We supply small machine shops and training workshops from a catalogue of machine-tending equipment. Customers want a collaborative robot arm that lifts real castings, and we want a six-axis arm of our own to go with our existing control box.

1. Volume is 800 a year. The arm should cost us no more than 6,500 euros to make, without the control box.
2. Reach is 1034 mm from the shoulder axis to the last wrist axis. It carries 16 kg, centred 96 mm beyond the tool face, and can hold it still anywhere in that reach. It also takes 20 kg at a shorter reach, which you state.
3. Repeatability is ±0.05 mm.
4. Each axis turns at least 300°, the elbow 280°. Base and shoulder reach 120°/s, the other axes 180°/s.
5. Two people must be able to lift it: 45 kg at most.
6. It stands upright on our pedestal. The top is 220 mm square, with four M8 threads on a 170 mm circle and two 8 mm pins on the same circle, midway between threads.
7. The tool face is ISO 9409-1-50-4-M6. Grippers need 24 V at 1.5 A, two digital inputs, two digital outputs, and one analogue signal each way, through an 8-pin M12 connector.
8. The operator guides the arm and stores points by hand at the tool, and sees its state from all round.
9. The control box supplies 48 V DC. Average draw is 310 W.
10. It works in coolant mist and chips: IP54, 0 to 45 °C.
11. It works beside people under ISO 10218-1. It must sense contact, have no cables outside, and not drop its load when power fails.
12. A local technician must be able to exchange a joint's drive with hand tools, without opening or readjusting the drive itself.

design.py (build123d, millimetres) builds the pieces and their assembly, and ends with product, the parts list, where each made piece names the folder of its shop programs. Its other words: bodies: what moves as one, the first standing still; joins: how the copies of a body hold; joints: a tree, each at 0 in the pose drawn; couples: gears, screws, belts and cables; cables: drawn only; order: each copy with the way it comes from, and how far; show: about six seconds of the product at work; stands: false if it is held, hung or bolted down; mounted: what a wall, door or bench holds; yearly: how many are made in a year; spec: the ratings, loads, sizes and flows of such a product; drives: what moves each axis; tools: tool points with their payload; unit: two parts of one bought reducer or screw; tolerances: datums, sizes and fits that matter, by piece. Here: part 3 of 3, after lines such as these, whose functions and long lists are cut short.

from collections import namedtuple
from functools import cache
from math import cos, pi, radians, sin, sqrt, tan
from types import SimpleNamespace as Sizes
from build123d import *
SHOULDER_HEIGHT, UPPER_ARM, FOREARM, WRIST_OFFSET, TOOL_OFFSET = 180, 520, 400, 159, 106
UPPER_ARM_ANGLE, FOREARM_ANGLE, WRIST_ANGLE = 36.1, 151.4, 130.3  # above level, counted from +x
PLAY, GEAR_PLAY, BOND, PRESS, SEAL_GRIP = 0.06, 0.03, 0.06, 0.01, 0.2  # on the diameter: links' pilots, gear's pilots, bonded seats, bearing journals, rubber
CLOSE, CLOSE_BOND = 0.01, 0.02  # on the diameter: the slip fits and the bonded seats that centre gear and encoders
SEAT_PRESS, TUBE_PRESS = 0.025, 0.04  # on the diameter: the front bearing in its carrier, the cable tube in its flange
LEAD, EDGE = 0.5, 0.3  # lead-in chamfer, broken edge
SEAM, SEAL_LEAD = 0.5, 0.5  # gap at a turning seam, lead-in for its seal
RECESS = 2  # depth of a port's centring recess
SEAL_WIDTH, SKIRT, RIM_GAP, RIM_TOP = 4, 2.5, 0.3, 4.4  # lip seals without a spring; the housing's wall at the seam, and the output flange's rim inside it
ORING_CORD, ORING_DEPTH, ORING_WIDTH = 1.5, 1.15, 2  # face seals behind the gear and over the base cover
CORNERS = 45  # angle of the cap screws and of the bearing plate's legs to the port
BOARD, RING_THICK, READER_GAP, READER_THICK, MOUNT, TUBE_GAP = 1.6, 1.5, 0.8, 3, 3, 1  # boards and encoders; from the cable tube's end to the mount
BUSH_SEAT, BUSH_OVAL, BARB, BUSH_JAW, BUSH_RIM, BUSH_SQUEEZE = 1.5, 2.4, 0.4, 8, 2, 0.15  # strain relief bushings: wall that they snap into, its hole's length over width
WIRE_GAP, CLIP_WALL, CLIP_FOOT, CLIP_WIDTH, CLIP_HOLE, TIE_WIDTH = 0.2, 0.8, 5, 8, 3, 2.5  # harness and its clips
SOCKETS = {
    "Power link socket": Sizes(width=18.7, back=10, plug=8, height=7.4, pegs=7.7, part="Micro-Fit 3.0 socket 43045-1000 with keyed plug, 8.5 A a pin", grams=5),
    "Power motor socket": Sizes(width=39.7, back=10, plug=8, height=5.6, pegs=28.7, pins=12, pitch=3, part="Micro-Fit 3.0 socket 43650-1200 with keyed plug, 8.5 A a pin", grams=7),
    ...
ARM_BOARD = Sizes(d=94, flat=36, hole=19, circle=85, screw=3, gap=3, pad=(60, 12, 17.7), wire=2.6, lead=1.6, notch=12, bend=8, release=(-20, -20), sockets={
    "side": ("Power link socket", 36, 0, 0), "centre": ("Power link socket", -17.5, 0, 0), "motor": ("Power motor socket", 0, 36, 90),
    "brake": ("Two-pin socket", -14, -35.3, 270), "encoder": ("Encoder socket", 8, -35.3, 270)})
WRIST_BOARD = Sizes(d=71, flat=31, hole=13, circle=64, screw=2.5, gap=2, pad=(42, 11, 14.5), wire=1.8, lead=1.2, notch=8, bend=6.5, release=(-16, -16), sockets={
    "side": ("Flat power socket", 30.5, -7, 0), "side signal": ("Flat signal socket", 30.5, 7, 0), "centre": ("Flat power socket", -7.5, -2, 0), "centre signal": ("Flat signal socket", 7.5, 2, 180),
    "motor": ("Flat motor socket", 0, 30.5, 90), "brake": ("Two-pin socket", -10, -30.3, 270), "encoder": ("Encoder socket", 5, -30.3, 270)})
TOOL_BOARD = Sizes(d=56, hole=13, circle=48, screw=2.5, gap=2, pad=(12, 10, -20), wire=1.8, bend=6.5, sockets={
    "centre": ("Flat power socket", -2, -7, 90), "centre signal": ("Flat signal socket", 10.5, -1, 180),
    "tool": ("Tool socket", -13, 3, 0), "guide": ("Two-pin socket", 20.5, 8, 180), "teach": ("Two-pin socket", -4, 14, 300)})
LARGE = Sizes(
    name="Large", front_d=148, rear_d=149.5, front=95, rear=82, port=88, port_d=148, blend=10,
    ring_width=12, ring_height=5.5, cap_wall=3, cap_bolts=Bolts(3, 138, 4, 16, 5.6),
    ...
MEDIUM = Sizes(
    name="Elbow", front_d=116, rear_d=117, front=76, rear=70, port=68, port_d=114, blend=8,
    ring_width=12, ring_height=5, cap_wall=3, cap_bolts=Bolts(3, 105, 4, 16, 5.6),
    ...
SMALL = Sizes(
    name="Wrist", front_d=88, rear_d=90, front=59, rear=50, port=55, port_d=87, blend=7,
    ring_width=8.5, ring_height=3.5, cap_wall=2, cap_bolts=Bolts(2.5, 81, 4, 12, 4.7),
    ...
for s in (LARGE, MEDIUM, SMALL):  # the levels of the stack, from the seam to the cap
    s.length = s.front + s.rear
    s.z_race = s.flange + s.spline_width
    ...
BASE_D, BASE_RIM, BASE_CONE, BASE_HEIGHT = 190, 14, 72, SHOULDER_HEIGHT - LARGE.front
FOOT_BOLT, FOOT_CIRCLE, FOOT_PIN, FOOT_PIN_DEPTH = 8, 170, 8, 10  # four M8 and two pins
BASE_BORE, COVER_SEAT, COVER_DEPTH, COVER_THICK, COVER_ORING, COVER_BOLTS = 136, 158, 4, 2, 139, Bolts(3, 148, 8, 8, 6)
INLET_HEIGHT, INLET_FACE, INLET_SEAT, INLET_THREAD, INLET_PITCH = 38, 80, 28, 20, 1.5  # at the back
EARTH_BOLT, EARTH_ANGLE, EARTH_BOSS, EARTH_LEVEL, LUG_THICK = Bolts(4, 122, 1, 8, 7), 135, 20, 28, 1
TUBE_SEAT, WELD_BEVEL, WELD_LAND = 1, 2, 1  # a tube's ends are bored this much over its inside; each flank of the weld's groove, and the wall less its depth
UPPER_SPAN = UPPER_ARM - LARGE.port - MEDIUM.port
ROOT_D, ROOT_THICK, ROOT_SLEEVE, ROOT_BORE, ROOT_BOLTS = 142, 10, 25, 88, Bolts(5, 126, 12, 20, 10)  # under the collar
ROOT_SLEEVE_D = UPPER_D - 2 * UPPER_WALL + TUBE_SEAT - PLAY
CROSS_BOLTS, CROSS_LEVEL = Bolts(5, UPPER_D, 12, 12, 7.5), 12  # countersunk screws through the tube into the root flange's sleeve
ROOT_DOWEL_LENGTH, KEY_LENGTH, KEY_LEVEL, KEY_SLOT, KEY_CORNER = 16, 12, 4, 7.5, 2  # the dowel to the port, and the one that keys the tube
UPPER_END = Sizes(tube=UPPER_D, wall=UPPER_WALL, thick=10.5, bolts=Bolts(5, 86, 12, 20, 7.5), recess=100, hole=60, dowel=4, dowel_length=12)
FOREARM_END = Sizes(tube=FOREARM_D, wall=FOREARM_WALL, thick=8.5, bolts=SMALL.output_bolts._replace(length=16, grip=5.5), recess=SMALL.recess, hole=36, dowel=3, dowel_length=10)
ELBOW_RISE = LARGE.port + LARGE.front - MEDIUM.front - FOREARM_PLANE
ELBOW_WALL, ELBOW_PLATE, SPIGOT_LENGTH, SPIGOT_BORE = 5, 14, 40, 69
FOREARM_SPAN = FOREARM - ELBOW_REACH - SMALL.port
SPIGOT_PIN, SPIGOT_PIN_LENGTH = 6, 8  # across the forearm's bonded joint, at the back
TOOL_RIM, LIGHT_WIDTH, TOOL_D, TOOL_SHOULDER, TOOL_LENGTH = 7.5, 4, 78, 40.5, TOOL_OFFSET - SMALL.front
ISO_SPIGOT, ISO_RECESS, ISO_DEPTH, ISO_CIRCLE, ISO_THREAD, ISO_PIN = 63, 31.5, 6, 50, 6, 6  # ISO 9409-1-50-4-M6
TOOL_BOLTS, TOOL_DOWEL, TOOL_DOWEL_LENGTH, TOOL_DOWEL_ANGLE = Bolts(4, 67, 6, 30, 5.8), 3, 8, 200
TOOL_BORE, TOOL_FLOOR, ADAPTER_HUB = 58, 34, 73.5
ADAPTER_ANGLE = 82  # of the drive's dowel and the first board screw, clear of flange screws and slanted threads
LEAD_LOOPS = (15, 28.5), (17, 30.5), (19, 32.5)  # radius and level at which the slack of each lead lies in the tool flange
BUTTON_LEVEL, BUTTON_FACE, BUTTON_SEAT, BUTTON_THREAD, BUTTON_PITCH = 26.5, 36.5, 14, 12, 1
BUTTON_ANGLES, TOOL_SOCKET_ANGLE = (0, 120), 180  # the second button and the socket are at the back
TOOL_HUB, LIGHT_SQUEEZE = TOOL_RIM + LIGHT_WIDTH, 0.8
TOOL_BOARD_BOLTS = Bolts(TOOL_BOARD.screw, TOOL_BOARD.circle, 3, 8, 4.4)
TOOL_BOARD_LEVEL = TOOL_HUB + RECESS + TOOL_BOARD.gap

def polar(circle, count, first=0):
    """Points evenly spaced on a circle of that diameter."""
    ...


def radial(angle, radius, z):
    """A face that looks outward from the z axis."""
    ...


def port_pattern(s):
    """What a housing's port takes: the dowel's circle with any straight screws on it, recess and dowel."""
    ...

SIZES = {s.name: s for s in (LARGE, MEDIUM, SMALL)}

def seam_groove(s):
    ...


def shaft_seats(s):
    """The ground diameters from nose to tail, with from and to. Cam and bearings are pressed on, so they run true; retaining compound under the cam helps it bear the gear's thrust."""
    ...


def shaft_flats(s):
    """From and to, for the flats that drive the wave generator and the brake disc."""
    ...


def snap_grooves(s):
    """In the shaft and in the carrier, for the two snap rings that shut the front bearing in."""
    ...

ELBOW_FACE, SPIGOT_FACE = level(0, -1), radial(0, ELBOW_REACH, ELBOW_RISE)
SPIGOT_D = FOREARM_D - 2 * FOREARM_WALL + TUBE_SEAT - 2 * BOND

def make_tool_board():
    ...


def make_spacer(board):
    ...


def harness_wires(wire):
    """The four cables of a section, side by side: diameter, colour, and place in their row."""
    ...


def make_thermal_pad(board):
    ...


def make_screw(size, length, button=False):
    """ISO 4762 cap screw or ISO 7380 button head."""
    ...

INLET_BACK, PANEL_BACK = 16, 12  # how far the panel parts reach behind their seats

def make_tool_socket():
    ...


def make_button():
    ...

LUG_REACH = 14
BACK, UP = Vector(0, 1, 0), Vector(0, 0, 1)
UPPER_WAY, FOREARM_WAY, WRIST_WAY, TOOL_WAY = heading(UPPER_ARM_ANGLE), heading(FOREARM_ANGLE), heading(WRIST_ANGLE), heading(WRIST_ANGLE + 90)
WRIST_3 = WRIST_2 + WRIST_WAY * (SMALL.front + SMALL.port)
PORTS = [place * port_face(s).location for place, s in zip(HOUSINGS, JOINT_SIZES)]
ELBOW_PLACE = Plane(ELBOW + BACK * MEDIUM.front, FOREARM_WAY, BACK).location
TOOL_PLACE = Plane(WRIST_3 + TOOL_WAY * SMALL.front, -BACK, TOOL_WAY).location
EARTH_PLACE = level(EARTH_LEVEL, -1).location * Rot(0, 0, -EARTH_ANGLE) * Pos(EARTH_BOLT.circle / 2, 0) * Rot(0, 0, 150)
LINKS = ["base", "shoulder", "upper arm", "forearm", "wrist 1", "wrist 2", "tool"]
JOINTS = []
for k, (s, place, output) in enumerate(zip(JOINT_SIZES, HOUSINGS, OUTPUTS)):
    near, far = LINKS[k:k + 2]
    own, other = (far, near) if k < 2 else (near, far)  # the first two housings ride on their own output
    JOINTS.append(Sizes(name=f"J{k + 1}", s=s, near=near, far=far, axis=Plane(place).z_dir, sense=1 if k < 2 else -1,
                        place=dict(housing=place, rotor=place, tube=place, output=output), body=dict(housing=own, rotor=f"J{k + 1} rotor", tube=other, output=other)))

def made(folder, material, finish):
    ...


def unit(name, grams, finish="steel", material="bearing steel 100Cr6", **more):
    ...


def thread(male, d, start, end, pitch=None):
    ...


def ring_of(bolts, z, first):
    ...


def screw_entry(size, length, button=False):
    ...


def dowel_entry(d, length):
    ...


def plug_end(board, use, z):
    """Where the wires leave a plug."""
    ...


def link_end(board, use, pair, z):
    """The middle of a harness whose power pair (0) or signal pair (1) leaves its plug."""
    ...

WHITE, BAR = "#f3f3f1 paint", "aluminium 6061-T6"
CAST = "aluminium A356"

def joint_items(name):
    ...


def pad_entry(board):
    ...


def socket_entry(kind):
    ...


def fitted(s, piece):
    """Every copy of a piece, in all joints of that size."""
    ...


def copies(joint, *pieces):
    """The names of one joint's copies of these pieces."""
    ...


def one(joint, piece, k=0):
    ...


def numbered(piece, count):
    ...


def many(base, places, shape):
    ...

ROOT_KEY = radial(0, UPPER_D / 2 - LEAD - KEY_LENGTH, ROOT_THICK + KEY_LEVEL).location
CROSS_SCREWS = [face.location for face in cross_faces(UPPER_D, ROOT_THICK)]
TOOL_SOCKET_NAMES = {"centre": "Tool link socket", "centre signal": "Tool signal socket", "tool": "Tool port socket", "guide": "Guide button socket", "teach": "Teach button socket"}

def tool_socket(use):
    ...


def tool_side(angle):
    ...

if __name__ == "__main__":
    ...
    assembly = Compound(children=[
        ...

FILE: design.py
        TOOL_PLACE * Pos(0, 0, TOOL_BOARD_LEVEL) * make_tool_board(),  # Tool board-1
        TOOL_PLACE * Pos(0, TOOL_BOARD.pad[2], TOOL_HUB + RECESS) * make_thermal_pad(TOOL_BOARD),  # Tool thermal pad-1
        *many(TOOL_PLACE, ring_of(TOOL_BOARD_BOLTS, TOOL_HUB + RECESS, ADAPTER_ANGLE), make_spacer(TOOL_BOARD)),  # Tool board spacer
        *many(TOOL_PLACE, ring_of(TOOL_BOARD_BOLTS, TOOL_BOARD_LEVEL + BOARD, ADAPTER_ANGLE), make_screw(TOOL_BOARD_BOLTS.size, TOOL_BOARD_BOLTS.length, True)),  # Tool board screw, thread lock
        tool_socket("centre"),  # Tool link socket-1
        tool_socket("centre signal"),  # Tool signal socket-1
        tool_socket("tool"),  # Tool port socket-1
        tool_socket("guide"),  # Guide button socket-1
        tool_socket("teach"),  # Teach button socket-1
        *[tool_side(angle) * make_button() for angle in BUTTON_ANGLES],  # Button
        tool_side(TOOL_SOCKET_ANGLE) * make_tool_socket(),  # Tool connector-1
        *fitted(LARGE, "housing"),  # Large housing
        *fitted(LARGE, "output flange"),  # Large output flange
        *fitted(LARGE, "cable tube"),  # Large cable tube
        *fitted(LARGE, "output dowel"),  # Large output dowel
        *fitted(LARGE, "nose seal"),  # Large nose seal
        *fitted(LARGE, "seam seal"),  # Large seam seal
        *fitted(LARGE, "link screw, thread lock"),  # Large link screw, thread lock
        *fitted(LARGE, "output cable bush"),  # Large output cable bush
        *fitted(LARGE, "circular spline"),  # Large circular spline
        *fitted(LARGE, "cross roller inner ring"),  # Large cross roller inner ring
        *fitted(LARGE, "cross roller outer ring"),  # Large cross roller outer ring
        *fitted(LARGE, "output screw, thread lock"),  # Large output screw, thread lock
        *fitted(LARGE, "flexspline"),  # Large flexspline
        *fitted(LARGE, "wave generator"),  # Large wave generator
        *fitted(LARGE, "motor carrier"),  # Large motor carrier
        *fitted(LARGE, "carrier dowel"),  # Large carrier dowel
        *fitted(LARGE, "cartridge screw, thread lock"),  # Large cartridge screw, thread lock
        *fitted(LARGE, "gear O-ring"),  # Large gear O-ring
        *fitted(LARGE, "shaft seal"),  # Large shaft seal
        *fitted(LARGE, "carrier snap ring"),  # Large carrier snap ring
        *fitted(LARGE, "shaft snap ring"),  # Large shaft snap ring
        *fitted(LARGE, "stator"),  # Large stator
        *fitted(LARGE, "rotor shaft"),  # Large rotor shaft
        *fitted(LARGE, "rotor"),  # Large rotor
        *fitted(LARGE, "wave spring"),  # Large wave spring
        *fitted(LARGE, "bearing plate"),  # Large bearing plate
        *fitted(LARGE, "plate screw, thread lock"),  # Large plate screw, thread lock
        *fitted(LARGE, "brake"),  # Large brake
        *fitted(LARGE, "brake disc"),  # Large brake disc
        *fitted(LARGE, "brake screw, thread lock"),  # Large brake screw, thread lock
        *fitted(LARGE, "housing screw, thread lock"),  # Large housing screw, thread lock
        *fitted(LARGE, "motor encoder hub"),  # Large motor encoder hub
        *fitted(LARGE, "output encoder hub"),  # Large output encoder hub
        *fitted(LARGE, "motor encoder ring"),  # Large motor encoder ring
        *fitted(LARGE, "output encoder ring"),  # Large output encoder ring
        *fitted(LARGE, "motor hub screw, thread lock"),  # Large motor hub screw, thread lock
        *fitted(LARGE, "output hub screw, thread lock"),  # Large output hub screw, thread lock
        *fitted(LARGE, "mount dowel"),  # Large mount dowel
        *fitted(LARGE, "encoder mount"),  # Large encoder mount
        *fitted(LARGE, "encoder reader"),  # Large encoder reader
        *fitted(LARGE, "reader screw, thread lock"),  # Large reader screw, thread lock
        *fitted(LARGE, "thermal pad"),  # Large thermal pad
        *fitted(LARGE, "cable bush"),  # Large cable bush
        *fitted(LARGE, "harness clip"),  # Large harness clip
        *fitted(LARGE, "board spacer"),  # Large board spacer
        *fitted(LARGE, "drive board"),  # Large drive board
        *fitted(LARGE, "board screw, thread lock"),  # Large board screw, thread lock
        *fitted(LARGE, "cap gasket"),  # Large cap gasket
        *fitted(LARGE, "cap"),  # Large cap
        *fitted(LARGE, "release button"),  # Large release button
        *fitted(LARGE, "release switch"),  # Large release switch
        *fitted(LARGE, "cap sleeve"),  # Large cap sleeve
        *fitted(LARGE, "cap ring"),  # Large cap ring
        *fitted(LARGE, "cap screw, nylon patch"),  # Large cap screw, nylon patch
        *fitted(LARGE, "rotor bearing inner ring"),  # Large rotor bearing inner ring
        *fitted(LARGE, "rotor bearing outer ring"),  # Large rotor bearing outer ring
        *fitted(LARGE, "tube bearing inner ring"),  # Large tube bearing inner ring
        *fitted(LARGE, "tube bearing outer ring"),  # Large tube bearing outer ring
        *fitted(LARGE, "mount screw, thread lock"),  # Large mount screw, thread lock
        *fitted(LARGE, "side socket"),  # Large side socket
        *fitted(LARGE, "centre socket"),  # Large centre socket
        *fitted(LARGE, "motor socket"),  # Large motor socket
        *fitted(LARGE, "brake socket"),  # Large brake socket
        *fitted(LARGE, "encoder socket"),  # Large encoder socket
        *fitted(MEDIUM, "housing"),  # Elbow housing
        *fitted(MEDIUM, "output flange"),  # Elbow output flange
        *fitted(MEDIUM, "cable tube"),  # Elbow cable tube
        *fitted(MEDIUM, "output dowel"),  # Elbow output dowel
        *fitted(MEDIUM, "nose seal"),  # Elbow nose seal
        *fitted(MEDIUM, "seam seal"),  # Elbow seam seal
        *fitted(MEDIUM, "link screw, thread lock"),  # Elbow link screw, thread lock
        *fitted(MEDIUM, "output cable bush"),  # Elbow output cable bush
        *fitted(MEDIUM, "circular spline"),  # Elbow circular spline
        *fitted(MEDIUM, "cross roller inner ring"),  # Elbow cross roller inner ring
        *fitted(MEDIUM, "cross roller outer ring"),  # Elbow cross roller outer ring
        *fitted(MEDIUM, "output screw, thread lock"),  # Elbow output screw, thread lock
        *fitted(MEDIUM, "flexspline"),  # Elbow flexspline
        *fitted(MEDIUM, "wave generator"),  # Elbow wave generator
        *fitted(MEDIUM, "motor carrier"),  # Elbow motor carrier
        *fitted(MEDIUM, "carrier dowel"),  # Elbow carrier dowel
        *fitted(MEDIUM, "cartridge screw, thread lock"),  # Elbow cartridge screw, thread lock
        *fitted(MEDIUM, "gear O-ring"),  # Elbow gear O-ring
        *fitted(MEDIUM, "shaft seal"),  # Elbow shaft seal
        *fitted(MEDIUM, "carrier snap ring"),  # Elbow carrier snap ring
        *fitted(MEDIUM, "shaft snap ring"),  # Elbow shaft snap ring
        *fitted(MEDIUM, "stator"),  # Elbow stator
        *fitted(MEDIUM, "rotor shaft"),  # Elbow rotor shaft
        *fitted(MEDIUM, "rotor"),  # Elbow rotor
        *fitted(MEDIUM, "wave spring"),  # Elbow wave spring
        *fitted(MEDIUM, "bearing plate"),  # Elbow bearing plate
        *fitted(MEDIUM, "plate screw, thread lock"),  # Elbow plate screw, thread lock
        *fitted(MEDIUM, "brake"),  # Elbow brake
        *fitted(MEDIUM, "brake disc"),  # Elbow brake disc
        *fitted(MEDIUM, "brake screw, thread lock"),  # Elbow brake screw, thread lock
        *fitted(MEDIUM, "housing screw, thread lock"),  # Elbow housing screw, thread lock
        *fitted(MEDIUM, "motor encoder hub"),  # Elbow motor encoder hub
        *fitted(MEDIUM, "output encoder hub"),  # Elbow output encoder hub
        *fitted(MEDIUM, "motor encoder ring"),  # Elbow motor encoder ring
        *fitted(MEDIUM, "output encoder ring"),  # Elbow output encoder ring
        *fitted(MEDIUM, "motor hub screw, thread lock"),  # Elbow motor hub screw, thread lock
        *fitted(MEDIUM, "output hub screw, thread lock"),  # Elbow output hub screw, thread lock
        *fitted(MEDIUM, "mount dowel"),  # Elbow mount dowel
        *fitted(MEDIUM, "encoder mount"),  # Elbow encoder mount
        *fitted(MEDIUM, "encoder reader"),  # Elbow encoder reader
        *fitted(MEDIUM, "reader screw, thread lock"),  # Elbow reader screw, thread lock
        *fitted(MEDIUM, "thermal pad"),  # Elbow thermal pad
        *fitted(MEDIUM, "cable bush"),  # Elbow cable bush
        *fitted(MEDIUM, "harness clip"),  # Elbow harness clip
        *fitted(MEDIUM, "board spacer"),  # Elbow board spacer
        *fitted(MEDIUM, "drive board"),  # Elbow drive board
        *fitted(MEDIUM, "board screw, thread lock"),  # Elbow board screw, thread lock
        *fitted(MEDIUM, "cap gasket"),  # Elbow cap gasket
        *fitted(MEDIUM, "cap"),  # Elbow cap
        *fitted(MEDIUM, "release button"),  # Elbow release button
        *fitted(MEDIUM, "release switch"),  # Elbow release switch
        *fitted(MEDIUM, "cap sleeve"),  # Elbow cap sleeve
        *fitted(MEDIUM, "cap ring"),  # Elbow cap ring
        *fitted(MEDIUM, "cap screw, nylon patch"),  # Elbow cap screw, nylon patch
        *fitted(MEDIUM, "rotor bearing inner ring"),  # Elbow rotor bearing inner ring
        *fitted(MEDIUM, "rotor bearing outer ring"),  # Elbow rotor bearing outer ring
        *fitted(MEDIUM, "tube bearing inner ring"),  # Elbow tube bearing inner ring
        *fitted(MEDIUM, "tube bearing outer ring"),  # Elbow tube bearing outer ring
        *fitted(MEDIUM, "side socket"),  # Elbow side socket
        *fitted(MEDIUM, "centre socket"),  # Elbow centre socket
        *fitted(MEDIUM, "motor socket"),  # Elbow motor socket
        *fitted(MEDIUM, "brake socket"),  # Elbow brake socket
        *fitted(MEDIUM, "encoder socket"),  # Elbow encoder socket
        *fitted(SMALL, "housing"),  # Wrist housing
        *fitted(SMALL, "output flange"),  # Wrist output flange
        *fitted(SMALL, "cable tube"),  # Wrist cable tube
        *fitted(SMALL, "output dowel"),  # Wrist output dowel
        *fitted(SMALL, "nose seal"),  # Wrist nose seal
        *fitted(SMALL, "seam seal"),  # Wrist seam seal
        *fitted(SMALL, "link screw, thread lock"),  # Wrist link screw, thread lock
        *fitted(SMALL, "output cable bush"),  # Wrist output cable bush
        *fitted(SMALL, "circular spline"),  # Wrist circular spline
        *fitted(SMALL, "cross roller inner ring"),  # Wrist cross roller inner ring
        *fitted(SMALL, "cross roller outer ring"),  # Wrist cross roller outer ring
        *fitted(SMALL, "output screw, thread lock"),  # Wrist output screw, thread lock
        *fitted(SMALL, "flexspline"),  # Wrist flexspline
        *fitted(SMALL, "wave generator"),  # Wrist wave generator
        *fitted(SMALL, "motor carrier"),  # Wrist motor carrier
        *fitted(SMALL, "carrier dowel"),  # Wrist carrier dowel
        *fitted(SMALL, "cartridge screw, thread lock"),  # Wrist cartridge screw, thread lock
        *fitted(SMALL, "gear O-ring"),  # Wrist gear O-ring
        *fitted(SMALL, "shaft seal"),  # Wrist shaft seal
        *fitted(SMALL, "carrier snap ring"),  # Wrist carrier snap ring
        *fitted(SMALL, "shaft snap ring"),  # Wrist shaft snap ring
        *fitted(SMALL, "stator"),  # Wrist stator
        *fitted(SMALL, "rotor shaft"),  # Wrist rotor shaft
        *fitted(SMALL, "rotor"),  # Wrist rotor
        *fitted(SMALL, "wave spring"),  # Wrist wave spring
        *fitted(SMALL, "bearing plate"),  # Wrist bearing plate
        *fitted(SMALL, "plate screw, thread lock"),  # Wrist plate screw, thread lock
        *fitted(SMALL, "brake"),  # Wrist brake
        *fitted(SMALL, "brake disc"),  # Wrist brake disc
        *fitted(SMALL, "brake screw, thread lock"),  # Wrist brake screw, thread lock
        *fitted(SMALL, "housing screw, thread lock"),  # Wrist housing screw, thread lock
        *fitted(SMALL, "motor encoder hub"),  # Wrist motor encoder hub
        *fitted(SMALL, "output encoder hub"),  # Wrist output encoder hub
        *fitted(SMALL, "motor encoder ring"),  # Wrist motor encoder ring
        *fitted(SMALL, "output encoder ring"),  # Wrist output encoder ring
        *fitted(SMALL, "motor hub screw, thread lock"),  # Wrist motor hub screw, thread lock
        *fitted(SMALL, "output hub screw, thread lock"),  # Wrist output hub screw, thread lock
        *fitted(SMALL, "mount dowel"),  # Wrist mount dowel
        *fitted(SMALL, "encoder mount"),  # Wrist encoder mount
        *fitted(SMALL, "encoder reader"),  # Wrist encoder reader
        *fitted(SMALL, "reader screw, thread lock"),  # Wrist reader screw, thread lock
        *fitted(SMALL, "thermal pad"),  # Wrist thermal pad
        *fitted(SMALL, "cable bush"),  # Wrist cable bush
        *fitted(SMALL, "harness clip"),  # Wrist harness clip
        *fitted(SMALL, "board spacer"),  # Wrist board spacer
        *fitted(SMALL, "drive board"),  # Wrist drive board
        *fitted(SMALL, "board screw, thread lock"),  # Wrist board screw, thread lock
        *fitted(SMALL, "cap gasket"),  # Wrist cap gasket
        *fitted(SMALL, "cap"),  # Wrist cap
        *fitted(SMALL, "release button"),  # Wrist release button
        *fitted(SMALL, "release switch"),  # Wrist release switch
        *fitted(SMALL, "cap sleeve"),  # Wrist cap sleeve
        *fitted(SMALL, "cap ring"),  # Wrist cap ring
        *fitted(SMALL, "cap screw, nylon patch"),  # Wrist cap screw, nylon patch
        *fitted(SMALL, "rotor bearing inner ring"),  # Wrist rotor bearing inner ring
        *fitted(SMALL, "rotor bearing outer ring"),  # Wrist rotor bearing outer ring
        *fitted(SMALL, "tube bearing inner ring"),  # Wrist tube bearing inner ring
        *fitted(SMALL, "tube bearing outer ring"),  # Wrist tube bearing outer ring
        *fitted(SMALL, "side socket"),  # Wrist side socket
        *fitted(SMALL, "side signal socket"),  # Wrist side signal socket
        *fitted(SMALL, "centre socket"),  # Wrist centre socket
        *fitted(SMALL, "centre signal socket"),  # Wrist centre signal socket
        *fitted(SMALL, "motor socket"),  # Wrist motor socket
        *fitted(SMALL, "brake socket"),  # Wrist brake socket
        *fitted(SMALL, "encoder socket"),  # Wrist encoder socket
    ])


# ================================================================ cables
# Two rails of 48 V DC come from the control box through the base socket, each through its own contacts of the box's two-channel safety relay.
#   Motor rail: 6.5 A on average, 10 A lasting, 25 A for a second; the controller plans all moves within that. It feeds the bridges and the tool board.
#   Brake rail: 1.5 A. It feeds the brake coils; the box drops it to 24 V once they have lifted.
#   Each drive board makes its 12 V (0.3 A, gate drivers) and 3.3 V (0.1 A, processor, bus, encoder reader) from whichever rail is higher, through two diodes.
#   The box holds a slow fuse for each rail (10 A, 2 A), the braking resistor, 22 mF on the motor rail, and one end of the bus.
#   The emergency stop is of category 1: the drives ramp down, the relay's timed contacts open the brake rail after 0.5 s, and the motor rail 0.1 s later. The motors hold until the brakes have closed.
#   A power cut opens the brake rail at once, and the 22 mF carry the drives for 50 ms. Under 36 V each drive shorts its phases, for as long as its DC link keeps the gates on.
#   No diode leads into the brake rail, so the brakes close whatever processors and transistors do; a 30 V Zener in each coil's freewheel loop closes them in about 25 ms.
#   To free a person, the box's battery feeds the brake rail alone, and a button in each cap works that board's low-side switch, which lifts the brake while it is held.
#   The tool board makes 24 V (1.5 A, through a 2 A fuse to the tool connector) and 3.3 V (0.1 A), and ends the bus.
# Link harness, seven plugged sections from the base socket through each board to the tool board:
#   motor rail (red), 0 V (black), brake rail with the twisted CAN pair (grey), and earth (green). Each pole of the motor rail has three cores of 0.75 mm2 as far as J3, and two of 0.5 beyond.
#   In each joint it twists only between two strain relief bushings, one in the encoder mount and one in the output flange, with 2 mm of slack.
# Each motor: a core to each pin of its board's socket, 0.75 mm2 as far as J3 and 0.35 beyond. At peak torque J1 and J2 take 25 A rms and J3 17 A, on four pins a phase (34 A); J4 to J6 take 8.5 A, on two (11 A).
# Each brake: a twin lead to its board's low-side switch (0.25 A to lift, half of that to hold). The processor reads the coil's voltage back.
# Each encoder reader: a flat cable to its board's SPI socket. Buttons and tool connector: leads of 90 mm or more to the tool board,
# Earth: from the base socket to a lug on the base, and on through the harness. One screw of each board bonds it to that joint's metal, and to the tool flange.
X, Y, Z = Vector(1, 0, 0), Vector(0, 1, 0), Vector(0, 0, 1)
INLET_END = Vector(0, INLET_FACE - INLET_BACK, INLET_HEIGHT)


def waypoints(body, place, *steps):
    """Steps of (point, direction, sideways) in a piece's frame, as the same in the product's."""
    plane = Plane(place)
    return [(body, plane.from_local_coords(p), *(plane.from_local_coords(v) - plane.origin for v in ways)) for p, *ways in steps]


def backward(path):
    return [(body, point, -way, side) for body, point, way, side in reversed(path)]


def side_run(joint, pair):
    """From a board's side socket down past the motor and out through the housing's port."""
    s, bend = joint.s, joint.s.board.bend
    start, lane = link_end(s.board, "side", pair, s.z_board), (s.carrier_d + s.bore) / 4
    return waypoints(joint.body["housing"], joint.place["housing"], (start, X, Y), (start + (X - Z) * bend, -Z, Y), ((start.X + bend, start.Y, s.z_mount - TIE_WIDTH - 1), -Z, Y),
                     ((lane, 0, s.z_brake + 2 if s is LARGE else s.front + bend + 6), -Z, Y), ((lane, 0, s.front + bend), -Z, Y), ((lane + bend, 0, s.front), X, Y))


def shaft_run(joint, pair, side=-Y):
    """From a board's centre socket through the cable tube, where the wires twist between their two bushings."""
    s, jaws = joint.s, BUSH_SEAT + BUSH_JAW
    start = link_end(s.board, "centre", pair, s.z_board)
    return (waypoints(joint.body["housing"], joint.place["housing"], (start, X if start.X < 0 else -X, Y), ((0, 0, start.Z - abs(start.X)), -Z, Y), ((0, 0, s.z_mount + MOUNT - jaws), -Z, Y))
            + waypoints(joint.body["output"], joint.place["output"], ((0, 0, jaws - s.hub), -Z, side), ((0, 0, -s.hub), -Z, side)))


def twisted(path):
    """Where wires turn over by more than a right angle on a straight, they stand half turned at its middle."""
    laid = path[:1]
    for (body, start, way, side), step in zip(path, path[1:]):
        if side.dot(step[3]) < -0.01:
            middle = side + step[3]
            laid.append((body, (start + step[1]) / 2, way, (middle if middle.length > 0.01 else way.cross(side)).normalized()))
        laid.append(step)
    return laid


def wires(path, *kinds):
    """Wires side by side along a path; kinds: (diameter, colour, place in their row)."""
    return [{"d": d, "finish": f"{colour} rubber", "through": [[body, tuple(point + side * aside), tuple(way)] for body, point, way, side in path]} for d, colour, aside in kinds]


def harness(pair):
    """The power pair (0) or the signal pair (1) in all seven sections."""
    j1, j2, j3, j4, j5, j6 = JOINTS
    base = waypoints("base", Pos(), (INLET_END, -Y, X), ((0, 25, INLET_HEIGHT), -Y, X), ((0, 0, INLET_HEIGHT + 25), Z, X))
    bend = waypoints("forearm", ELBOW_PLACE, ((0, 0, ELBOW_RISE - 40), Z, Y), ((40, 0, ELBOW_RISE), X, Y))
    power, signal = plug_end(TOOL_BOARD, "centre", TOOL_BOARD_LEVEL), link_end(TOOL_BOARD, "centre", 1, TOOL_BOARD_LEVEL)
    edge, turn = Vector(TOOL_BOARD.hole / 2, signal.Y, signal.Z), (TOOL_BOARD.hole - TOOL_BOARD.wire - WIRE_GAP) / 2
    ends = [((0, 0, power.Z + power.Y), Z, X), ((0, power.Y, power.Z), -Y, X)], [(edge - (X + Z) * turn, Z, Y), (edge, X, Y), (signal, X, Y)]
    tool = waypoints("tool", TOOL_PLACE, *ends[pair])
    sections = [(ARM_BOARD, base + backward(shaft_run(j1, pair))), (ARM_BOARD, side_run(j1, pair) + backward(shaft_run(j2, pair))), (ARM_BOARD, side_run(j2, pair) + backward(side_run(j3, pair))),
                (WRIST_BOARD, shaft_run(j3, pair) + bend + backward(side_run(j4, pair))), (WRIST_BOARD, shaft_run(j4, pair) + backward(side_run(j5, pair))),
                (WRIST_BOARD, shaft_run(j5, pair) + backward(side_run(j6, pair))), (WRIST_BOARD, shaft_run(j6, pair, Y) + tool)]
    return [cable for board, path in sections for cable in wires(twisted(path), *harness_wires(board.wire)[2 * pair:2 * pair + 2])]


def joint_leads(joint):
    s, board = joint.s, joint.s.board

    def run(*steps):
        return waypoints(joint.body["housing"], joint.place["housing"], *steps)

    socket, bend, step, cables = SOCKETS[board.sockets["motor"][0]], 3.5 * board.lead, board.lead + WIRE_GAP, []
    for k in range(socket.pins):  # in two rows through the plate's notch
        root = Vector(step * (k // 2 - (socket.pins - 2) / 4), s.lead_radius + step * (k % 2))
        pin = plug_end(board, "motor", s.z_board) + X * socket.pitch * (k - (socket.pins - 1) / 2)
        cables += wires(run((root + Z * s.z_windings, Z, X), (root + Z * (s.z_brake + 2), Z, X), (pin + (Y - Z) * bend, Z, X), (pin, -Y, X)), (board.lead, ("yellow", "white", "blue")[3 * k // socket.pins], 0))
    brake, bend = plug_end(board, "brake", s.z_board), 4.5
    coil = Vector(brake.X, -sqrt((s.brake_d / 2) ** 2 - brake.X ** 2), s.z_brake + 0.6 * s.brake_width)
    turn = Vector(brake.X, min(brake.Y, -s.mount_flat), brake.Z)
    straight = [(turn, Y, X)] if turn.Y < brake.Y else []
    cables += wires(run((coil, -Y, X), (coil + (Z - Y) * bend, Z, X), (turn - (Y + Z) * bend, Z, X), *straight, (brake, Y, X)), (1.1, "red", -0.65), (1.1, "black", 0.65))
    encoder = plug_end(board, "encoder", s.z_board)
    reader = Vector(encoder.X, -sqrt((s.reader_d / 2) ** 2 - encoder.X ** 2), s.z_mount - READER_THICK / 2)
    edge, bend = min(encoder.Y, -s.mount_flat) - 1, (encoder.Z - reader.Z) / 2
    return cables + wires(run((reader, -Y, X), ((reader.X, edge, reader.Z), -Y, X), ((reader.X, edge - bend, reader.Z + bend), Z, X), ((reader.X, edge, encoder.Z), Y, X), (encoder, Y, X)), (1, "grey", 0))


def tool_lead(use, angle, loop):
    """From a button or the connector half round the inside of the tool flange, and back across it to its plug."""
    (radius, z), plug, back = loop, plug_end(TOOL_BOARD, use, TOOL_BOARD_LEVEL), radial(angle, BUTTON_FACE - PANEL_BACK, BUTTON_LEVEL)
    coil = [(face.origin, -face.y_dir, Z) for face in (radial(angle + turn, radius, z) for turn in (50, 115, 180))]
    inward = radial(angle + 225, radius / sqrt(2), z).origin
    return wires(waypoints("tool", TOOL_PLACE, (back.origin, -back.z_dir, Z), *coil, (inward, back.z_dir, Z), (plug, back.z_dir, Z)), (1, "grey", 0))


def all_cables():
    cables = harness(0) + harness(1)
    cables += wires(waypoints("base", Pos(), (INLET_END - Z * 5, -Y, X), ((-14, 36, EARTH_LEVEL), -X, Y)) + waypoints("base", EARTH_PLACE, ((LUG_REACH, 0, 1.75), -X, Y)), (2, "green", 0))
    for lead in zip(("guide", "teach", "tool"), (*BUTTON_ANGLES, TOOL_SOCKET_ANGLE), LEAD_LOOPS):
        cables += tool_lead(*lead)
    return cables + [cable for joint in JOINTS for cable in joint_leads(joint)]


# ================================================================ order of assembly
def put(names, way=None, travel=None, **more):
    step = {"put": names if isinstance(names, list) else [names], **more}
    return {**step, "from": tuple(way), "travel": travel} if way is not None else step


def group(name, *steps):
    return {"group": name, "steps": list(steps)}


def cartridge_steps(joint):
    """The motor cartridge. The shaft is pressed through the front bearing while a sleeve backs its inner ring."""
    s, out, name = joint.s, joint.axis, joint.name

    def bearing(k):
        return [one(joint, "rotor bearing inner ring", k), one(joint, "rotor bearing outer ring", k)]

    return [
        group(f"{name} shaft", put(one(joint, "rotor shaft")), put(one(joint, "rotor"), out, s.length), put(bearing(1), out, s.length)),
        group(f"{name} cartridge", put(one(joint, "motor carrier")), put(one(joint, "carrier dowel"), -out, 25), put(bearing(0), -out, 25), put(one(joint, "carrier snap ring"), -out, 20),
              put(one(joint, "stator"), out, 60), put(f"@{name} shaft", out, s.length), put(one(joint, "shaft snap ring"), -out, 60),
              put(one(joint, "shaft seal"), -out, 60), put(one(joint, "gear O-ring"), -out, 70), put(one(joint, "wave spring"), out, 50), put(one(joint, "bearing plate"), out, 50),
              put(copies(joint, "plate screw, thread lock"), out, 60), put(copies(joint, "mount dowel"), out, 20), put(copies(joint, "brake", "brake disc"), out, 50), put(copies(joint, "brake screw, thread lock"), out, 50)),
    ]


def drive_steps(joint):
    """A closed drive, built on the bench, where its encoders are set and it is run in with its board.

    The wave generator is pressed on once both splines are in place, with the shaft's tail on an anvil and the circular spline free to turn into mesh."""
    name, far, out, window = joint.name, joint.s.length, joint.axis, Plane(joint.place["housing"]).x_dir
    groups = [*cartridge_steps(joint),
              group(f"{name} output", put(one(joint, "output flange")), put(one(joint, "cable tube"), out, 30), put(one(joint, "output dowel"), out, 30), put(one(joint, "nose seal"), out, far),
                    put(one(joint, "seam seal"), -out, 20)),
              group(f"{name} reader", put(one(joint, "encoder mount")), put(copies(joint, "tube bearing inner ring", "tube bearing outer ring"), -out, 20), put(one(joint, "encoder reader"), -out, 20),
                    put(copies(joint, "reader screw, thread lock"), out, 20), put(one(joint, "thermal pad"), out, 20))]
    steps = [put(copies(joint, "cross roller inner ring", "cross roller outer ring")), put(one(joint, "flexspline"), out, far), put(f"@{name} cartridge", out, far),
             put(copies(joint, "cartridge screw, thread lock"), out, far), put(one(joint, "circular spline"), -out, 30), put(one(joint, "wave generator"), -out, 30),
             put(f"@{name} output", -out, far), put(copies(joint, "output screw, thread lock"), -out, 50)]
    for kind in ("motor", "output"):
        groups += [group(f"{name} {kind} encoder", put(one(joint, f"{kind} encoder hub")), put(one(joint, f"{kind} encoder ring"), out, 20))]
        steps += [put(f"@{name} {kind} encoder", out, 30), put(one(joint, f"{kind} hub screw, thread lock"), window, 60)]
    steps += [put(f"@{name} reader", out, 50), *([put(copies(joint, "mount screw, thread lock"), out, 50)] if "mount screw, thread lock" in joint_items(joint.s.name) else []),
              put(one(joint, "cable bush"), out, 20), put(one(joint, "output cable bush"), -out, 20)]
    return [*groups, group(f"{name} drive", *steps)]


def fitting_steps(joint):
    """The drive goes onto its neighbour's port, and a straight driver reaches the slanted screws from outside. They are tightened crosswise."""
    ways = [Plane(joint.place["output"] * place).z_dir for place in joint_items(joint.s.name)["link screw, thread lock"].places]
    return [put(f"@{joint.name} drive", joint.axis, 30), *[put(name, way, 50) for name, way in zip(copies(joint, "link screw, thread lock"), ways)]]


def closing_steps(joint):
    """With the housing slid over the drive and its seam seal: the housing's screws and the board."""
    name, out = joint.name, joint.axis
    return [put(copies(joint, "housing screw, thread lock"), out, joint.s.length), put(one(joint, "harness clip"), out, 40),
            put(copies(joint, "board spacer"), out, 40),
            group(f"{name} board", put(one(joint, "drive board")), put(copies(joint, "release switch", *(f"{use} socket" for use in joint.s.board.sockets)), out, 20)),
            put(f"@{name} board", out, 40), put(copies(joint, "board screw, thread lock"), out, 40)]


def cap_steps(joint):
    """The cap goes on once the board's harness sections are plugged."""
    name, out = joint.name, joint.axis
    return [*[put(copies(joint, piece), out, 20) for piece in ("cap sleeve", "cap gasket")],
            group(f"{name} cap", put(one(joint, "cap")), put(one(joint, "release button"), out, 30)), put(f"@{name} cap", out, 20),
            *[put(copies(joint, piece), out, 20) for piece in ("cap ring", "cap screw, nylon patch")]]

def assembly_order():
    j1, j2, j3, j4, j5, j6 = JOINTS
    order = [put("Base-1"), put("Base socket-1", BACK, 40), put("Earth lug-1", -UP, 80), put("Earth screw-1", -UP, 90)]
    cover = [put("Base O-ring-1", -UP, 20), put("Base cover-1", -UP, 20), put(numbered("Base cover screw, thread lock", COVER_BOLTS.count), -UP, 20)]
    # A drive brings its harness section with it: the base stays open until J1's is plugged, and J1's housing until J2's is.
    for joint, lid in ((j1, cover), (j2, cap_steps(j1))):
        order += [*drive_steps(joint), *fitting_steps(joint), *lid, put(one(joint, "housing"), joint.axis, joint.s.length), *closing_steps(joint)]
    order += [
        *cap_steps(j2),
        group("root", put("Root flange-1"), put("Root dowel-1", -UPPER_WAY, 30), put("Root key-1", Plane(PORTS[1] * ROOT_KEY).z_dir, 30)),
        put("@root", UPPER_WAY, 30), put(numbered("Root screw, thread lock", ROOT_BOLTS.count), UPPER_WAY, 50),
        group("upper arm", put("Upper arm tube-1"), put("Upper arm end flange-1", UPPER_WAY, 30), put("Upper arm dowel-1", UPPER_WAY, 30), put(one(j3, "housing"), UPPER_WAY, 30),
              put(numbered("Upper arm screw, thread lock", UPPER_END.bolts.count), -UPPER_WAY, UPPER_SPAN + 20)),
        put("@upper arm", UPPER_WAY, 50),
        *[put(name, Plane(PORTS[1] * place).z_dir, 25) for name, place in zip(numbered("Root cross screw, thread lock", CROSS_BOLTS.count), CROSS_SCREWS)],
        put("Collar-1", along="Upper arm tube-1"),  # slipped over the tube's root end before that went on; it waits at the elbow, clear of the screws, and is slid down now
        *drive_steps(j3),
        group("forearm", put("Forearm tube-1"), put("Forearm end flange-1", FOREARM_WAY, 30), put("Forearm dowel-1", FOREARM_WAY, 30), put(one(j4, "housing"), FOREARM_WAY, 30),
              put(numbered("Forearm screw, thread lock", FOREARM_END.bolts.count), -FOREARM_WAY, FOREARM_SPAN + 20), put("Elbow piece-1", -FOREARM_WAY, 60), put("Forearm pin-1", BACK, 20), *fitting_steps(j3)),
        put("@forearm", -j3.axis, MEDIUM.length), *closing_steps(j3), *cap_steps(j3)]
    for joint, carrier in ((j4, one(j5, "housing")), (j5, one(j6, "housing")), (j6, "Flange adapter-1")):
        order += [*drive_steps(joint), group(joint.far, put(carrier), *fitting_steps(joint)), put(f"@{joint.far}", -joint.axis, SMALL.length), *closing_steps(joint), *cap_steps(joint)]
    panel = [*zip(numbered("Button", 2), BUTTON_ANGLES), ("Tool connector-1", TOOL_SOCKET_ANGLE)]
    return order + [
        put("Tool dowel-1", TOOL_WAY, 20), put("Light ring-1", TOOL_WAY, 30), put(["Tool thermal pad-1", *numbered("Tool board spacer", 3)], TOOL_WAY, 20),
        group("tool board", put("Tool board-1"), put([f"{name}-1" for name in TOOL_SOCKET_NAMES.values()], TOOL_WAY, 20)), put("@tool board", TOOL_WAY, 20),
        put(numbered("Tool board screw, thread lock", 3), TOOL_WAY, 20),
        group("tool flange", put("Tool flange-1"), *[put(name, Plane(tool_side(angle)).z_dir, 25) for name, angle in panel]), put("@tool flange", TOOL_WAY, 30),
        put(numbered("Tool flange screw, thread lock", TOOL_BOLTS.count), TOOL_WAY, 50)]


# ================================================================ the product
def joint_joins(joint):
    """Bonds are anaerobic retaining compound on a seat with a shoulder; the pads are self-adhesive. A drive comes off its neighbour closed, with its encoders set."""
    pairs = [("cable tube", "output flange", "press"), ("output dowel", "output flange", "press"), ("nose seal", "output flange", "press"), ("seam seal", "output flange", "snap"),
             ("cable bush", "encoder mount", "snap"), ("output cable bush", "output flange", "snap"), ("carrier snap ring", "motor carrier", "snap"), ("shaft snap ring", "rotor shaft", "snap"),
             ("carrier dowel", "motor carrier", "press"), ("shaft seal", "motor carrier", "press"), ("stator", "motor carrier", "glue"),
             ("rotor bearing inner ring", "rotor shaft", "press"), ("rotor", "rotor shaft", "glue"), ("wave generator", "rotor shaft", "press"), ("mount dowel", "bearing plate", "press"),
             ("motor encoder ring", "motor encoder hub", "glue"), ("output encoder ring", "output encoder hub", "glue"), ("tube bearing outer ring", "encoder mount", "glue"),
             ("harness clip", "encoder mount", "snap"), ("thermal pad", "encoder mount", "glue"), ("cap sleeve", "housing", "glue"),
             ("release button", "cap", "snap"), ("release switch", "drive board", "solder"),
             *[(f"{use} socket", "drive board", "solder") for use in joint.s.board.sockets]]
    # The rear bearing's outer ring floats in its plate, and the cable tube slides in its bearing.
    return [[copy, one(joint, b), how] for a, b, how in pairs for copy in copies(joint, a)] + [[one(joint, "rotor bearing outer ring"), one(joint, "motor carrier"), "press"]]


def panel_part(name, grams, d, pitch, length):
    return unit(name, grams, "stainless steel", "stainless steel 303", threads=[thread(True, d, (0, 0, 0), (0, 0, -length), pitch)])


def bolts_entry(bolts, button=False):
    return screw_entry(bolts.size, bolts.length, button)


# The pieces outside the joints: link, number of copies, entry.
LINK_PIECES = {
    "Base": ("base", 1, made("base", CAST, WHITE)),
    "Base cover": ("base", 1, made("base_cover", "aluminium 5052-H32", "aluminium")),
    "Base cover screw, thread lock": ("base", COVER_BOLTS.count, bolts_entry(COVER_BOLTS, True)),
    "Base O-ring": ("base", 1, dict(bought=f"ORING {COVER_ORING}x{ORING_CORD}", material="rubber NBR")),
    "Base socket": ("base", 1, panel_part("M23 hybrid panel connector, keyed, 48 V 30 A with brake rail, bus pair and earth, M20 x 1.5", 70, INLET_THREAD, INLET_PITCH, 10)),
    "Earth lug": ("base", 1, unit("ring terminal M4 with locking teeth, for 2.5 mm2", 1, "zinc steel", "copper")),
    "Earth screw": ("base", 1, bolts_entry(EARTH_BOLT)),
    "Root flange": ("upper arm", 1, made("root_flange", BAR, "aluminium")),
    "Root dowel": ("upper arm", 1, dowel_entry(LARGE.dowel, ROOT_DOWEL_LENGTH)),
    "Root key": ("upper arm", 1, dowel_entry(LARGE.dowel, KEY_LENGTH)),
    "Root cross screw, thread lock": ("upper arm", CROSS_BOLTS.count, dict(bought=f"ISO10642 M{CROSS_BOLTS.size}x{CROSS_BOLTS.length}", finish="blackened steel")),
    "Root screw, thread lock": ("upper arm", ROOT_BOLTS.count, bolts_entry(ROOT_BOLTS)),
    "Collar": ("upper arm", 1, made("collar", "rubber EPDM", "#b9babc plastic")),  # grey rubber
    "Upper arm tube": ("upper arm", 1, made("upper_arm_tube", BAR, WHITE)),
    "Upper arm end flange": ("upper arm", 1, made("upper_arm_end_flange", BAR, WHITE)),
    "Upper arm dowel": ("upper arm", 1, dowel_entry(UPPER_END.dowel, UPPER_END.dowel_length)),
    "Upper arm screw, thread lock": ("upper arm", UPPER_END.bolts.count, bolts_entry(UPPER_END.bolts)),
    "Elbow piece": ("forearm", 1, made("elbow_piece", CAST, WHITE)),
    "Forearm tube": ("forearm", 1, made("forearm_tube", BAR, WHITE)),
    "Forearm pin": ("forearm", 1, dowel_entry(SPIGOT_PIN, SPIGOT_PIN_LENGTH)),
    "Forearm end flange": ("forearm", 1, made("forearm_end_flange", BAR, WHITE)),
    "Forearm dowel": ("forearm", 1, dowel_entry(FOREARM_END.dowel, FOREARM_END.dowel_length)),
    "Forearm screw, thread lock": ("forearm", FOREARM_END.bolts.count, bolts_entry(FOREARM_END.bolts)),
    "Flange adapter": ("tool", 1, made("flange_adapter", BAR, "aluminium")),
    "Light ring": ("tool", 1, made("light_ring", "silicone", "#c9cdd0 plastic")),  # frosted and translucent
    "Tool flange": ("tool", 1, made("tool_flange", BAR, "aluminium")),
    "Tool dowel": ("tool", 1, dowel_entry(TOOL_DOWEL, TOOL_DOWEL_LENGTH)),
    "Tool flange screw, thread lock": ("tool", TOOL_BOLTS.count, bolts_entry(TOOL_BOLTS)),
    "Tool board": ("tool", 1, made("tool_board", "FR4", "#1d6b3a plastic")),
    "Tool thermal pad": ("tool", 1, pad_entry(TOOL_BOARD)),
    "Tool board spacer": ("tool", 3, joint_items(SMALL.name)["board spacer"].entry),
    "Tool board screw, thread lock": ("tool", 3, bolts_entry(TOOL_BOARD_BOLTS, True)),
    **{name: ("tool", 1, socket_entry(TOOL_BOARD.sockets[use][0])) for use, name in TOOL_SOCKET_NAMES.items()},
    "Button": ("tool", 2, panel_part("sealed push button 12 mm, flush, 24 V 0.1 A", 6, BUTTON_THREAD, BUTTON_PITCH, 7)),
    "Tool connector": ("tool", 1, panel_part("M12 panel connector, 8 pins, A-coded, 30 V 2 A", 10, BUTTON_THREAD, BUTTON_PITCH, 7)),
}


def all_bodies():
    bodies = {link: [] for link in LINKS}
    for piece, (link, count, _) in LINK_PIECES.items():
        bodies[link] += numbered(piece, count)
    for joint in JOINTS:
        for piece, item in joint_items(joint.s.name).items():
            bodies.setdefault(joint.body[item.side], []).extend(copies(joint, piece))
    return bodies


def spot(d, z, angle=100):
    """A point on a round piece, clear of its holes, flats and marks."""
    return (*polar(d, 1, angle)[0], z)


def fit(d, z, band, angle=180, **more):
    """A seat's band; with the position's zone to the datums, or a roughness Ra where a lip runs or a seal sits."""
    return {"at": spot(d, z, angle), "size": band, **more}


def face_band(d, z, band=0.05):
    """A face's band along the axis."""
    return {"at": spot(d, z), "place": band}


def sheet(*features, datums=()):
    return {"general": "ISO 2768-mK", "features": list(features), **({"datums": [spot(*datum) for datum in datums]} if datums else {})}


def port_sheet(s, z, way, *features):
    """For a piece that carries a drive: the recess's depth is part of the seam's gap."""
    floor, wall = z - way * RECESS, z - way * RECESS / 2
    return sheet(fit(s.recess, wall, "H8"), face_band(s.recess + 6, z), *features, datums=[(s.port_hole + 6, floor), (s.recess, wall)])


def joint_sheets(s):
    """The bands hold the cam on the gear's axis, the seam's gap within 0.21, and that at the cable tube's end within 0.3, before the gear's own widths."""
    (_, bore, d, _), grooves, shaft, z_ring, z_groove = s.bearing, snap_grooves(s), shaft_seats(s), s.z_rings + EDGE, s.z_snap + s.snap.thick / 2
    recess, gland, start, seat = port_pattern(s)[1], seam_groove(s), BUSH_SEAT - s.hub, s.tube_d + TUBE_PRESS
    ground = dict(nose=dict(band="h9", ra=0.4), cam=dict(band="js5", position=0.01), land=dict(band="h8", ra=0.4), front=dict(band="js5"), rear=dict(band="js5"), tail=dict(band="h5", position=0.01))
    flats = [{"at": (0, side * (s.flats - BOND) / 2, (z0 + z1) / 2), "place": 0.02} for z0, z1 in shaft_flats(s) for side in (1, -1)]
    port = [{"at": (s.port - 1, recess / 2, s.front), "size": "H8"}, {"at": (s.port, recess / 2 + 3, s.front), "place": 0.05}, {"at": (s.port - RECESS, s.port_hole / 2 + 3, s.front), "place": 0.05}]
    return {
        "housing": sheet(fit(s.gear_d + GEAR_PLAY, s.z_brim, "H7"), fit(s.carrier_d, s.z_bulkhead + 3, "H10"), fit(s.seam_bore, RIM_TOP, "H8", position=0.05, ra=0.8), face_band(s.front_d - SKIRT, SEAM), *port,
                         datums=[(s.carrier_d + 2, s.z_bulkhead), (s.gear_d + GEAR_PLAY, s.z_brim)]),
        "output flange": sheet(fit(s.recess - PLAY, -1, "h8"), fit(s.spline_d + GEAR_PLAY, s.flange + 1, "H7"), fit(s.tube_d, -1, "H6", position=0.015), fit(s.nose_seal, s.flange - 2, "H8"),
                               fit(gland.floor, (gland.z0 + gland.z1) / 2, "h9", position=0.03, ra=1.6), face_band(s.tube_d + 12, -RECESS, 0.03), face_band(s.rim_d - 3, SEAM), face_band(s.tube_d - 1, start),
                               datums=[(s.nose_seal + 6, s.flange), (s.spline_d + GEAR_PLAY, s.flange + 1)]),
        "cable tube": sheet(fit(seat, -1, "h6"), fit(s.tube_d - CLOSE, s.z_rings, "h6", position=0.05), face_band(s.tube_d - 1.3, s.z_tube_end), datums=[(s.tube_d - 1.3, start), (seat, -1)]),
        "rotor shaft": sheet(*[fit(shaft[name][0], (shaft[name][1] + shaft[name][2]) / 2 + 1, **band) for name, band in ground.items()], fit(s.rotor_bore - BOND, s.z_stack + 5, "h8"),
                             fit(s.tube_d + 2, s.z_stack, "H11", position=0.1), fit(s.drive_d - BOND, s.z_brake + 3, "h8"), *flats,
                             fit(grooves["shaft"].floor, z_groove, "h11"), face_band(bore - 2 * EDGE, s.z_snap), face_band(bore + 1.5, s.z_shoulder), face_band(bore + 1.5, s.z_rear_bearing),
                             datums=[(shaft[name][0], shaft[name][1] + 2) for name in ("front", "rear")]),
        "motor carrier": sheet(fit(s.body_d, s.z_bulkhead + 3, "h10"), fit(s.gear_d - 0.2, s.z_carrier + 2, "h10"), fit(s.brim_bore, s.z_carrier - 1, "js6"),
                               fit(d - SEAT_PRESS, s.z_front_bearing + 2, "H6", position=0.016), fit(s.stator_d + BOND, s.z_plate - 1, "JS6", position=0.02), fit(s.shaft_seal, s.z_seal + 2, "H8"),
                               fit(grooves["carrier"].floor, z_groove, "H11"), face_band(d + 2 * EDGE, s.z_snap), face_band(d - 1, s.z_shoulder), face_band(s.body_d + 2, s.z_bulkhead, 0.03), face_band(s.body_d - 2, s.z_plate),
                               datums=[(s.gear_d - 2, s.z_carrier), (s.brim_bore, s.z_carrier - 1)]),
        "bearing plate": sheet(fit(s.stator_d + BOND, s.z_plate - 0.5, "js6"), fit(d + CLOSE, s.z_rear_bearing + 2, "JS6", position=0.016), fit(s.brake_d + PLAY, s.z_brake + EDGE, "H9"),
                               face_band(d - 2, s.z_rear_bearing + s.bearing[3] + s.spring), face_band(s.brake_d - 2, s.z_brake), {"at": spot(s.body_d - 1.5, s.z_mount, CORNERS + 8), "place": 0.05},
                               datums=[(s.body_d - 2, s.z_plate, 200), (s.stator_d + BOND, s.z_plate - 0.5, 200)]),
        "motor encoder hub": sheet(fit(s.end_d, s.z_hub + 2, "H6"), fit(s.motor_ring[0] - CLOSE_BOND, z_ring, "h6")),
        "output encoder hub": sheet(fit(s.tube_d, s.z_output_hub + 2, "H6"), fit(s.output_ring[0] - CLOSE_BOND, z_ring, "h6")),
        "encoder mount": sheet(fit(s.tube_bearing[2] + CLOSE_BOND, -1, "H6"), fit(s.reader_bore - GEAR_PLAY, -1, "h8"), face_band(s.tube_bore + 2, MOUNT - BUSH_SEAT), face_band(s.tube_bearing[2] - 1, s.z_tube_end - s.z_mount),
                               datums=[(s.reader_bore + 4, 0), (s.tube_bearing[2] + CLOSE_BOND, -1)])}


def all_tolerances():
    """The seats that centre gear, motor, encoders and links on each other, the lengths that set the running gaps, the seals' seats, and the tool's ISO 9409 face."""
    sheets = {"Base": port_sheet(LARGE, BASE_HEIGHT, 1),
              "Elbow piece": port_sheet(MEDIUM, 0, -1, {"at": tuple(SPIGOT_FACE.from_local_coords((-SPIGOT_D / 2, 0, SPIGOT_LENGTH / 2))), "size": "h9"}),
              "Flange adapter": port_sheet(SMALL, 0, -1, fit(TOOL_BORE - PLAY, TOOL_HUB + 1, "h8", CORNERS * 2)),
              "Root flange": sheet(fit(LARGE.recess - PLAY, -0.5, "h8"), fit(ROOT_SLEEVE_D, ROOT_THICK + 5, "h8")),
              "Tool flange": sheet(fit(TOOL_BORE, TOOL_HUB + 1, "H8"), fit(ISO_RECESS, TOOL_LENGTH - 3, "H7"), fit(ISO_SPIGOT - 0.02, TOOL_LENGTH - 3, "js8"))}
    for arm, end, span in (("Upper arm", UPPER_END, UPPER_SPAN - ROOT_THICK), ("Forearm", FOREARM_END, FOREARM_SPAN)):
        seat = end.tube - 2 * end.wall + TUBE_SEAT
        sheets[f"{arm} tube"] = sheet(fit(seat, 5, "H9"), fit(seat, span - end.thick + 2, "H9"))
        sheets[f"{arm} end flange"] = sheet(fit(end.recess - PLAY, -1, "h8"), fit(seat - PLAY, end.thick - 2, "h9"))
    sheets.update({f"{name} {piece}": bands for name, s in SIZES.items() for piece, bands in joint_sheets(s).items()})
    # The mount's dowel holes are finished through both pieces, with a mandrel in their two bearing seats.
    return {**sheets, "together": [[f"{name} bearing plate", f"{name} encoder mount"] for name in SIZES]}


def travel(half, stands):
    """A range of plus and minus half about its middle, counted from where the joint stands."""
    return [round(-half - stands, 1), round(half - stands, 1)]


# Each axis points away from the base. J2 and J4 run from +85 to -265 degrees, which is 175 to each side of straight.
# No joint has a stop: the controller holds the ranges, and keeps the links off each other and off the floor.
RANGES = [travel(175, 0), travel(175, UPPER_ARM_ANGLE - 90), travel(160, UPPER_ARM_ANGLE - FOREARM_ANGLE), travel(175, WRIST_ANGLE - FOREARM_ANGLE), travel(175, -90), travel(175, 0)]
PAYLOAD_KG, MOST_KG, LOAD_OFFSET = 16, 20, 96  # the load's centre lies this far beyond the flange
TOOL_POINT = tuple(WRIST_3 + TOOL_WAY * TOOL_OFFSET)

product = {
    "name": "Six-axis collaborative robot arm",
    "yearly": 800,
    "pieces": {**{piece: entry for piece, (_, _, entry) in LINK_PIECES.items()},
               **{f"{name} {piece}": item.entry for name in SIZES for piece, item in joint_items(name).items()}},
    "bodies": all_bodies(),
    "joins": [*[join for joint in JOINTS for join in joint_joins(joint)],
              # TIG: a seam in each V groove, milled flush with the pilot.
              ["Upper arm end flange-1", "Upper arm tube-1", "weld"], ["Forearm end flange-1", "Forearm tube-1", "weld"],
              # Epoxy and a cross pin: forearm, elbow piece and J4's housing are one spare part.
              ["Forearm tube-1", "Elbow piece-1", "glue"], ["Forearm pin-1", "Elbow piece-1", "press"], ["Root key-1", "Root flange-1", "press"],
              ["Collar-1", "Root flange-1", "snap"], ["Tool thermal pad-1", "Flange adapter-1", "glue"],
              ["Root dowel-1", "Root flange-1", "press"], ["Upper arm dowel-1", "Upper arm end flange-1", "press"], ["Forearm dowel-1", "Forearm end flange-1", "press"], ["Tool dowel-1", "Flange adapter-1", "press"],
              *[[f"{name}-1", "Tool board-1", "solder"] for name in TOOL_SOCKET_NAMES.values()]],
    "joints": [*[{"name": j.name, "type": "hinge", "on": j.near, "moves": j.far, "at": tuple(j.place["housing"].position), "axis": tuple(j.axis * j.sense), "range": span} for j, span in zip(JOINTS, RANGES)],
               *[{"name": j.body["rotor"], "type": "hinge", "on": j.body["housing"], "moves": j.body["rotor"], "at": tuple((j.place["housing"] * Pos(0, 0, j.s.z_stack)).position), "axis": tuple(j.axis * j.sense)} for j in JOINTS]],
    # With the flexspline held and the circular spline as output, the motor makes one turn more than the gear's ratio.
    "couples": [{"follows": j.body["rotor"], "drive": j.name, "ratio": -j.sense * (j.s.ratio + 1), "unit": True,
                 "between": copies(j, "wave generator", "flexspline" if j.body["housing"] == j.far else "circular spline")} for j in JOINTS],
    # rated is the gear's limit for the mean torque of a cycle, which the controller watches. Level and stretched, the payload at LOAD_OFFSET asks 5% more of J2 for as long as it passes.
    "drives": [{"joint": j.name, "by": copies(j, "stator", "rotor"), "rated": j.s.rated, "peak": j.s.peak, "speed": j.s.speed, "brake": True} for j in JOINTS],
    "tools": [{"on": "Tool flange-1", "at": TOOL_POINT, "payload_kg": PAYLOAD_KG}],  # on the flange's face, without LOAD_OFFSET
    "cables": all_cables(),
    "order": assembly_order(),
    "show": [{"move": {"J1": -50, "J2": 45, "J3": 5, "J4": 9.7}, "seconds": 1.2},
             {"move": {"J1": -50, "J2": 62, "J3": -5, "J4": -17.3, "J6": -60}, "seconds": 0.8},
             {"move": {"J1": -50, "J2": 45, "J3": 5, "J4": 9.7, "J6": -60}, "seconds": 0.6},
             {"move": {"J1": 130, "J2": 55, "J3": 25, "J4": 19.7, "J5": 40, "J6": 120}, "seconds": 1.8},
             {"move": {"J1": 130, "J2": 75, "J3": 15, "J4": -10.3, "J5": 0, "J6": 120}, "seconds": 0.7},
             {"move": {"J1": 0, "J2": 0, "J3": 0, "J4": 0, "J5": 0, "J6": 0}, "seconds": 1.5}],
    "tolerances": all_tolerances(),
    "stands": False,
    "mounted": ["Base-1"],
    "spec": {"grams": 40000, "volts": 48, "watts": 310, "ip": 54, "celsius": [0, 45], "mates": [["Tool flange-1", f"PCD {ISO_CIRCLE}"], ["Base-1", f"PCD {FOOT_CIRCLE}"]],
             "loads": [{"on": "Tool flange-1", "newtons": MOST_KG * 9.81, "way": (0, 0, -1), "at": tuple(Vector(TOOL_POINT) + TOOL_WAY * LOAD_OFFSET)}]},
}
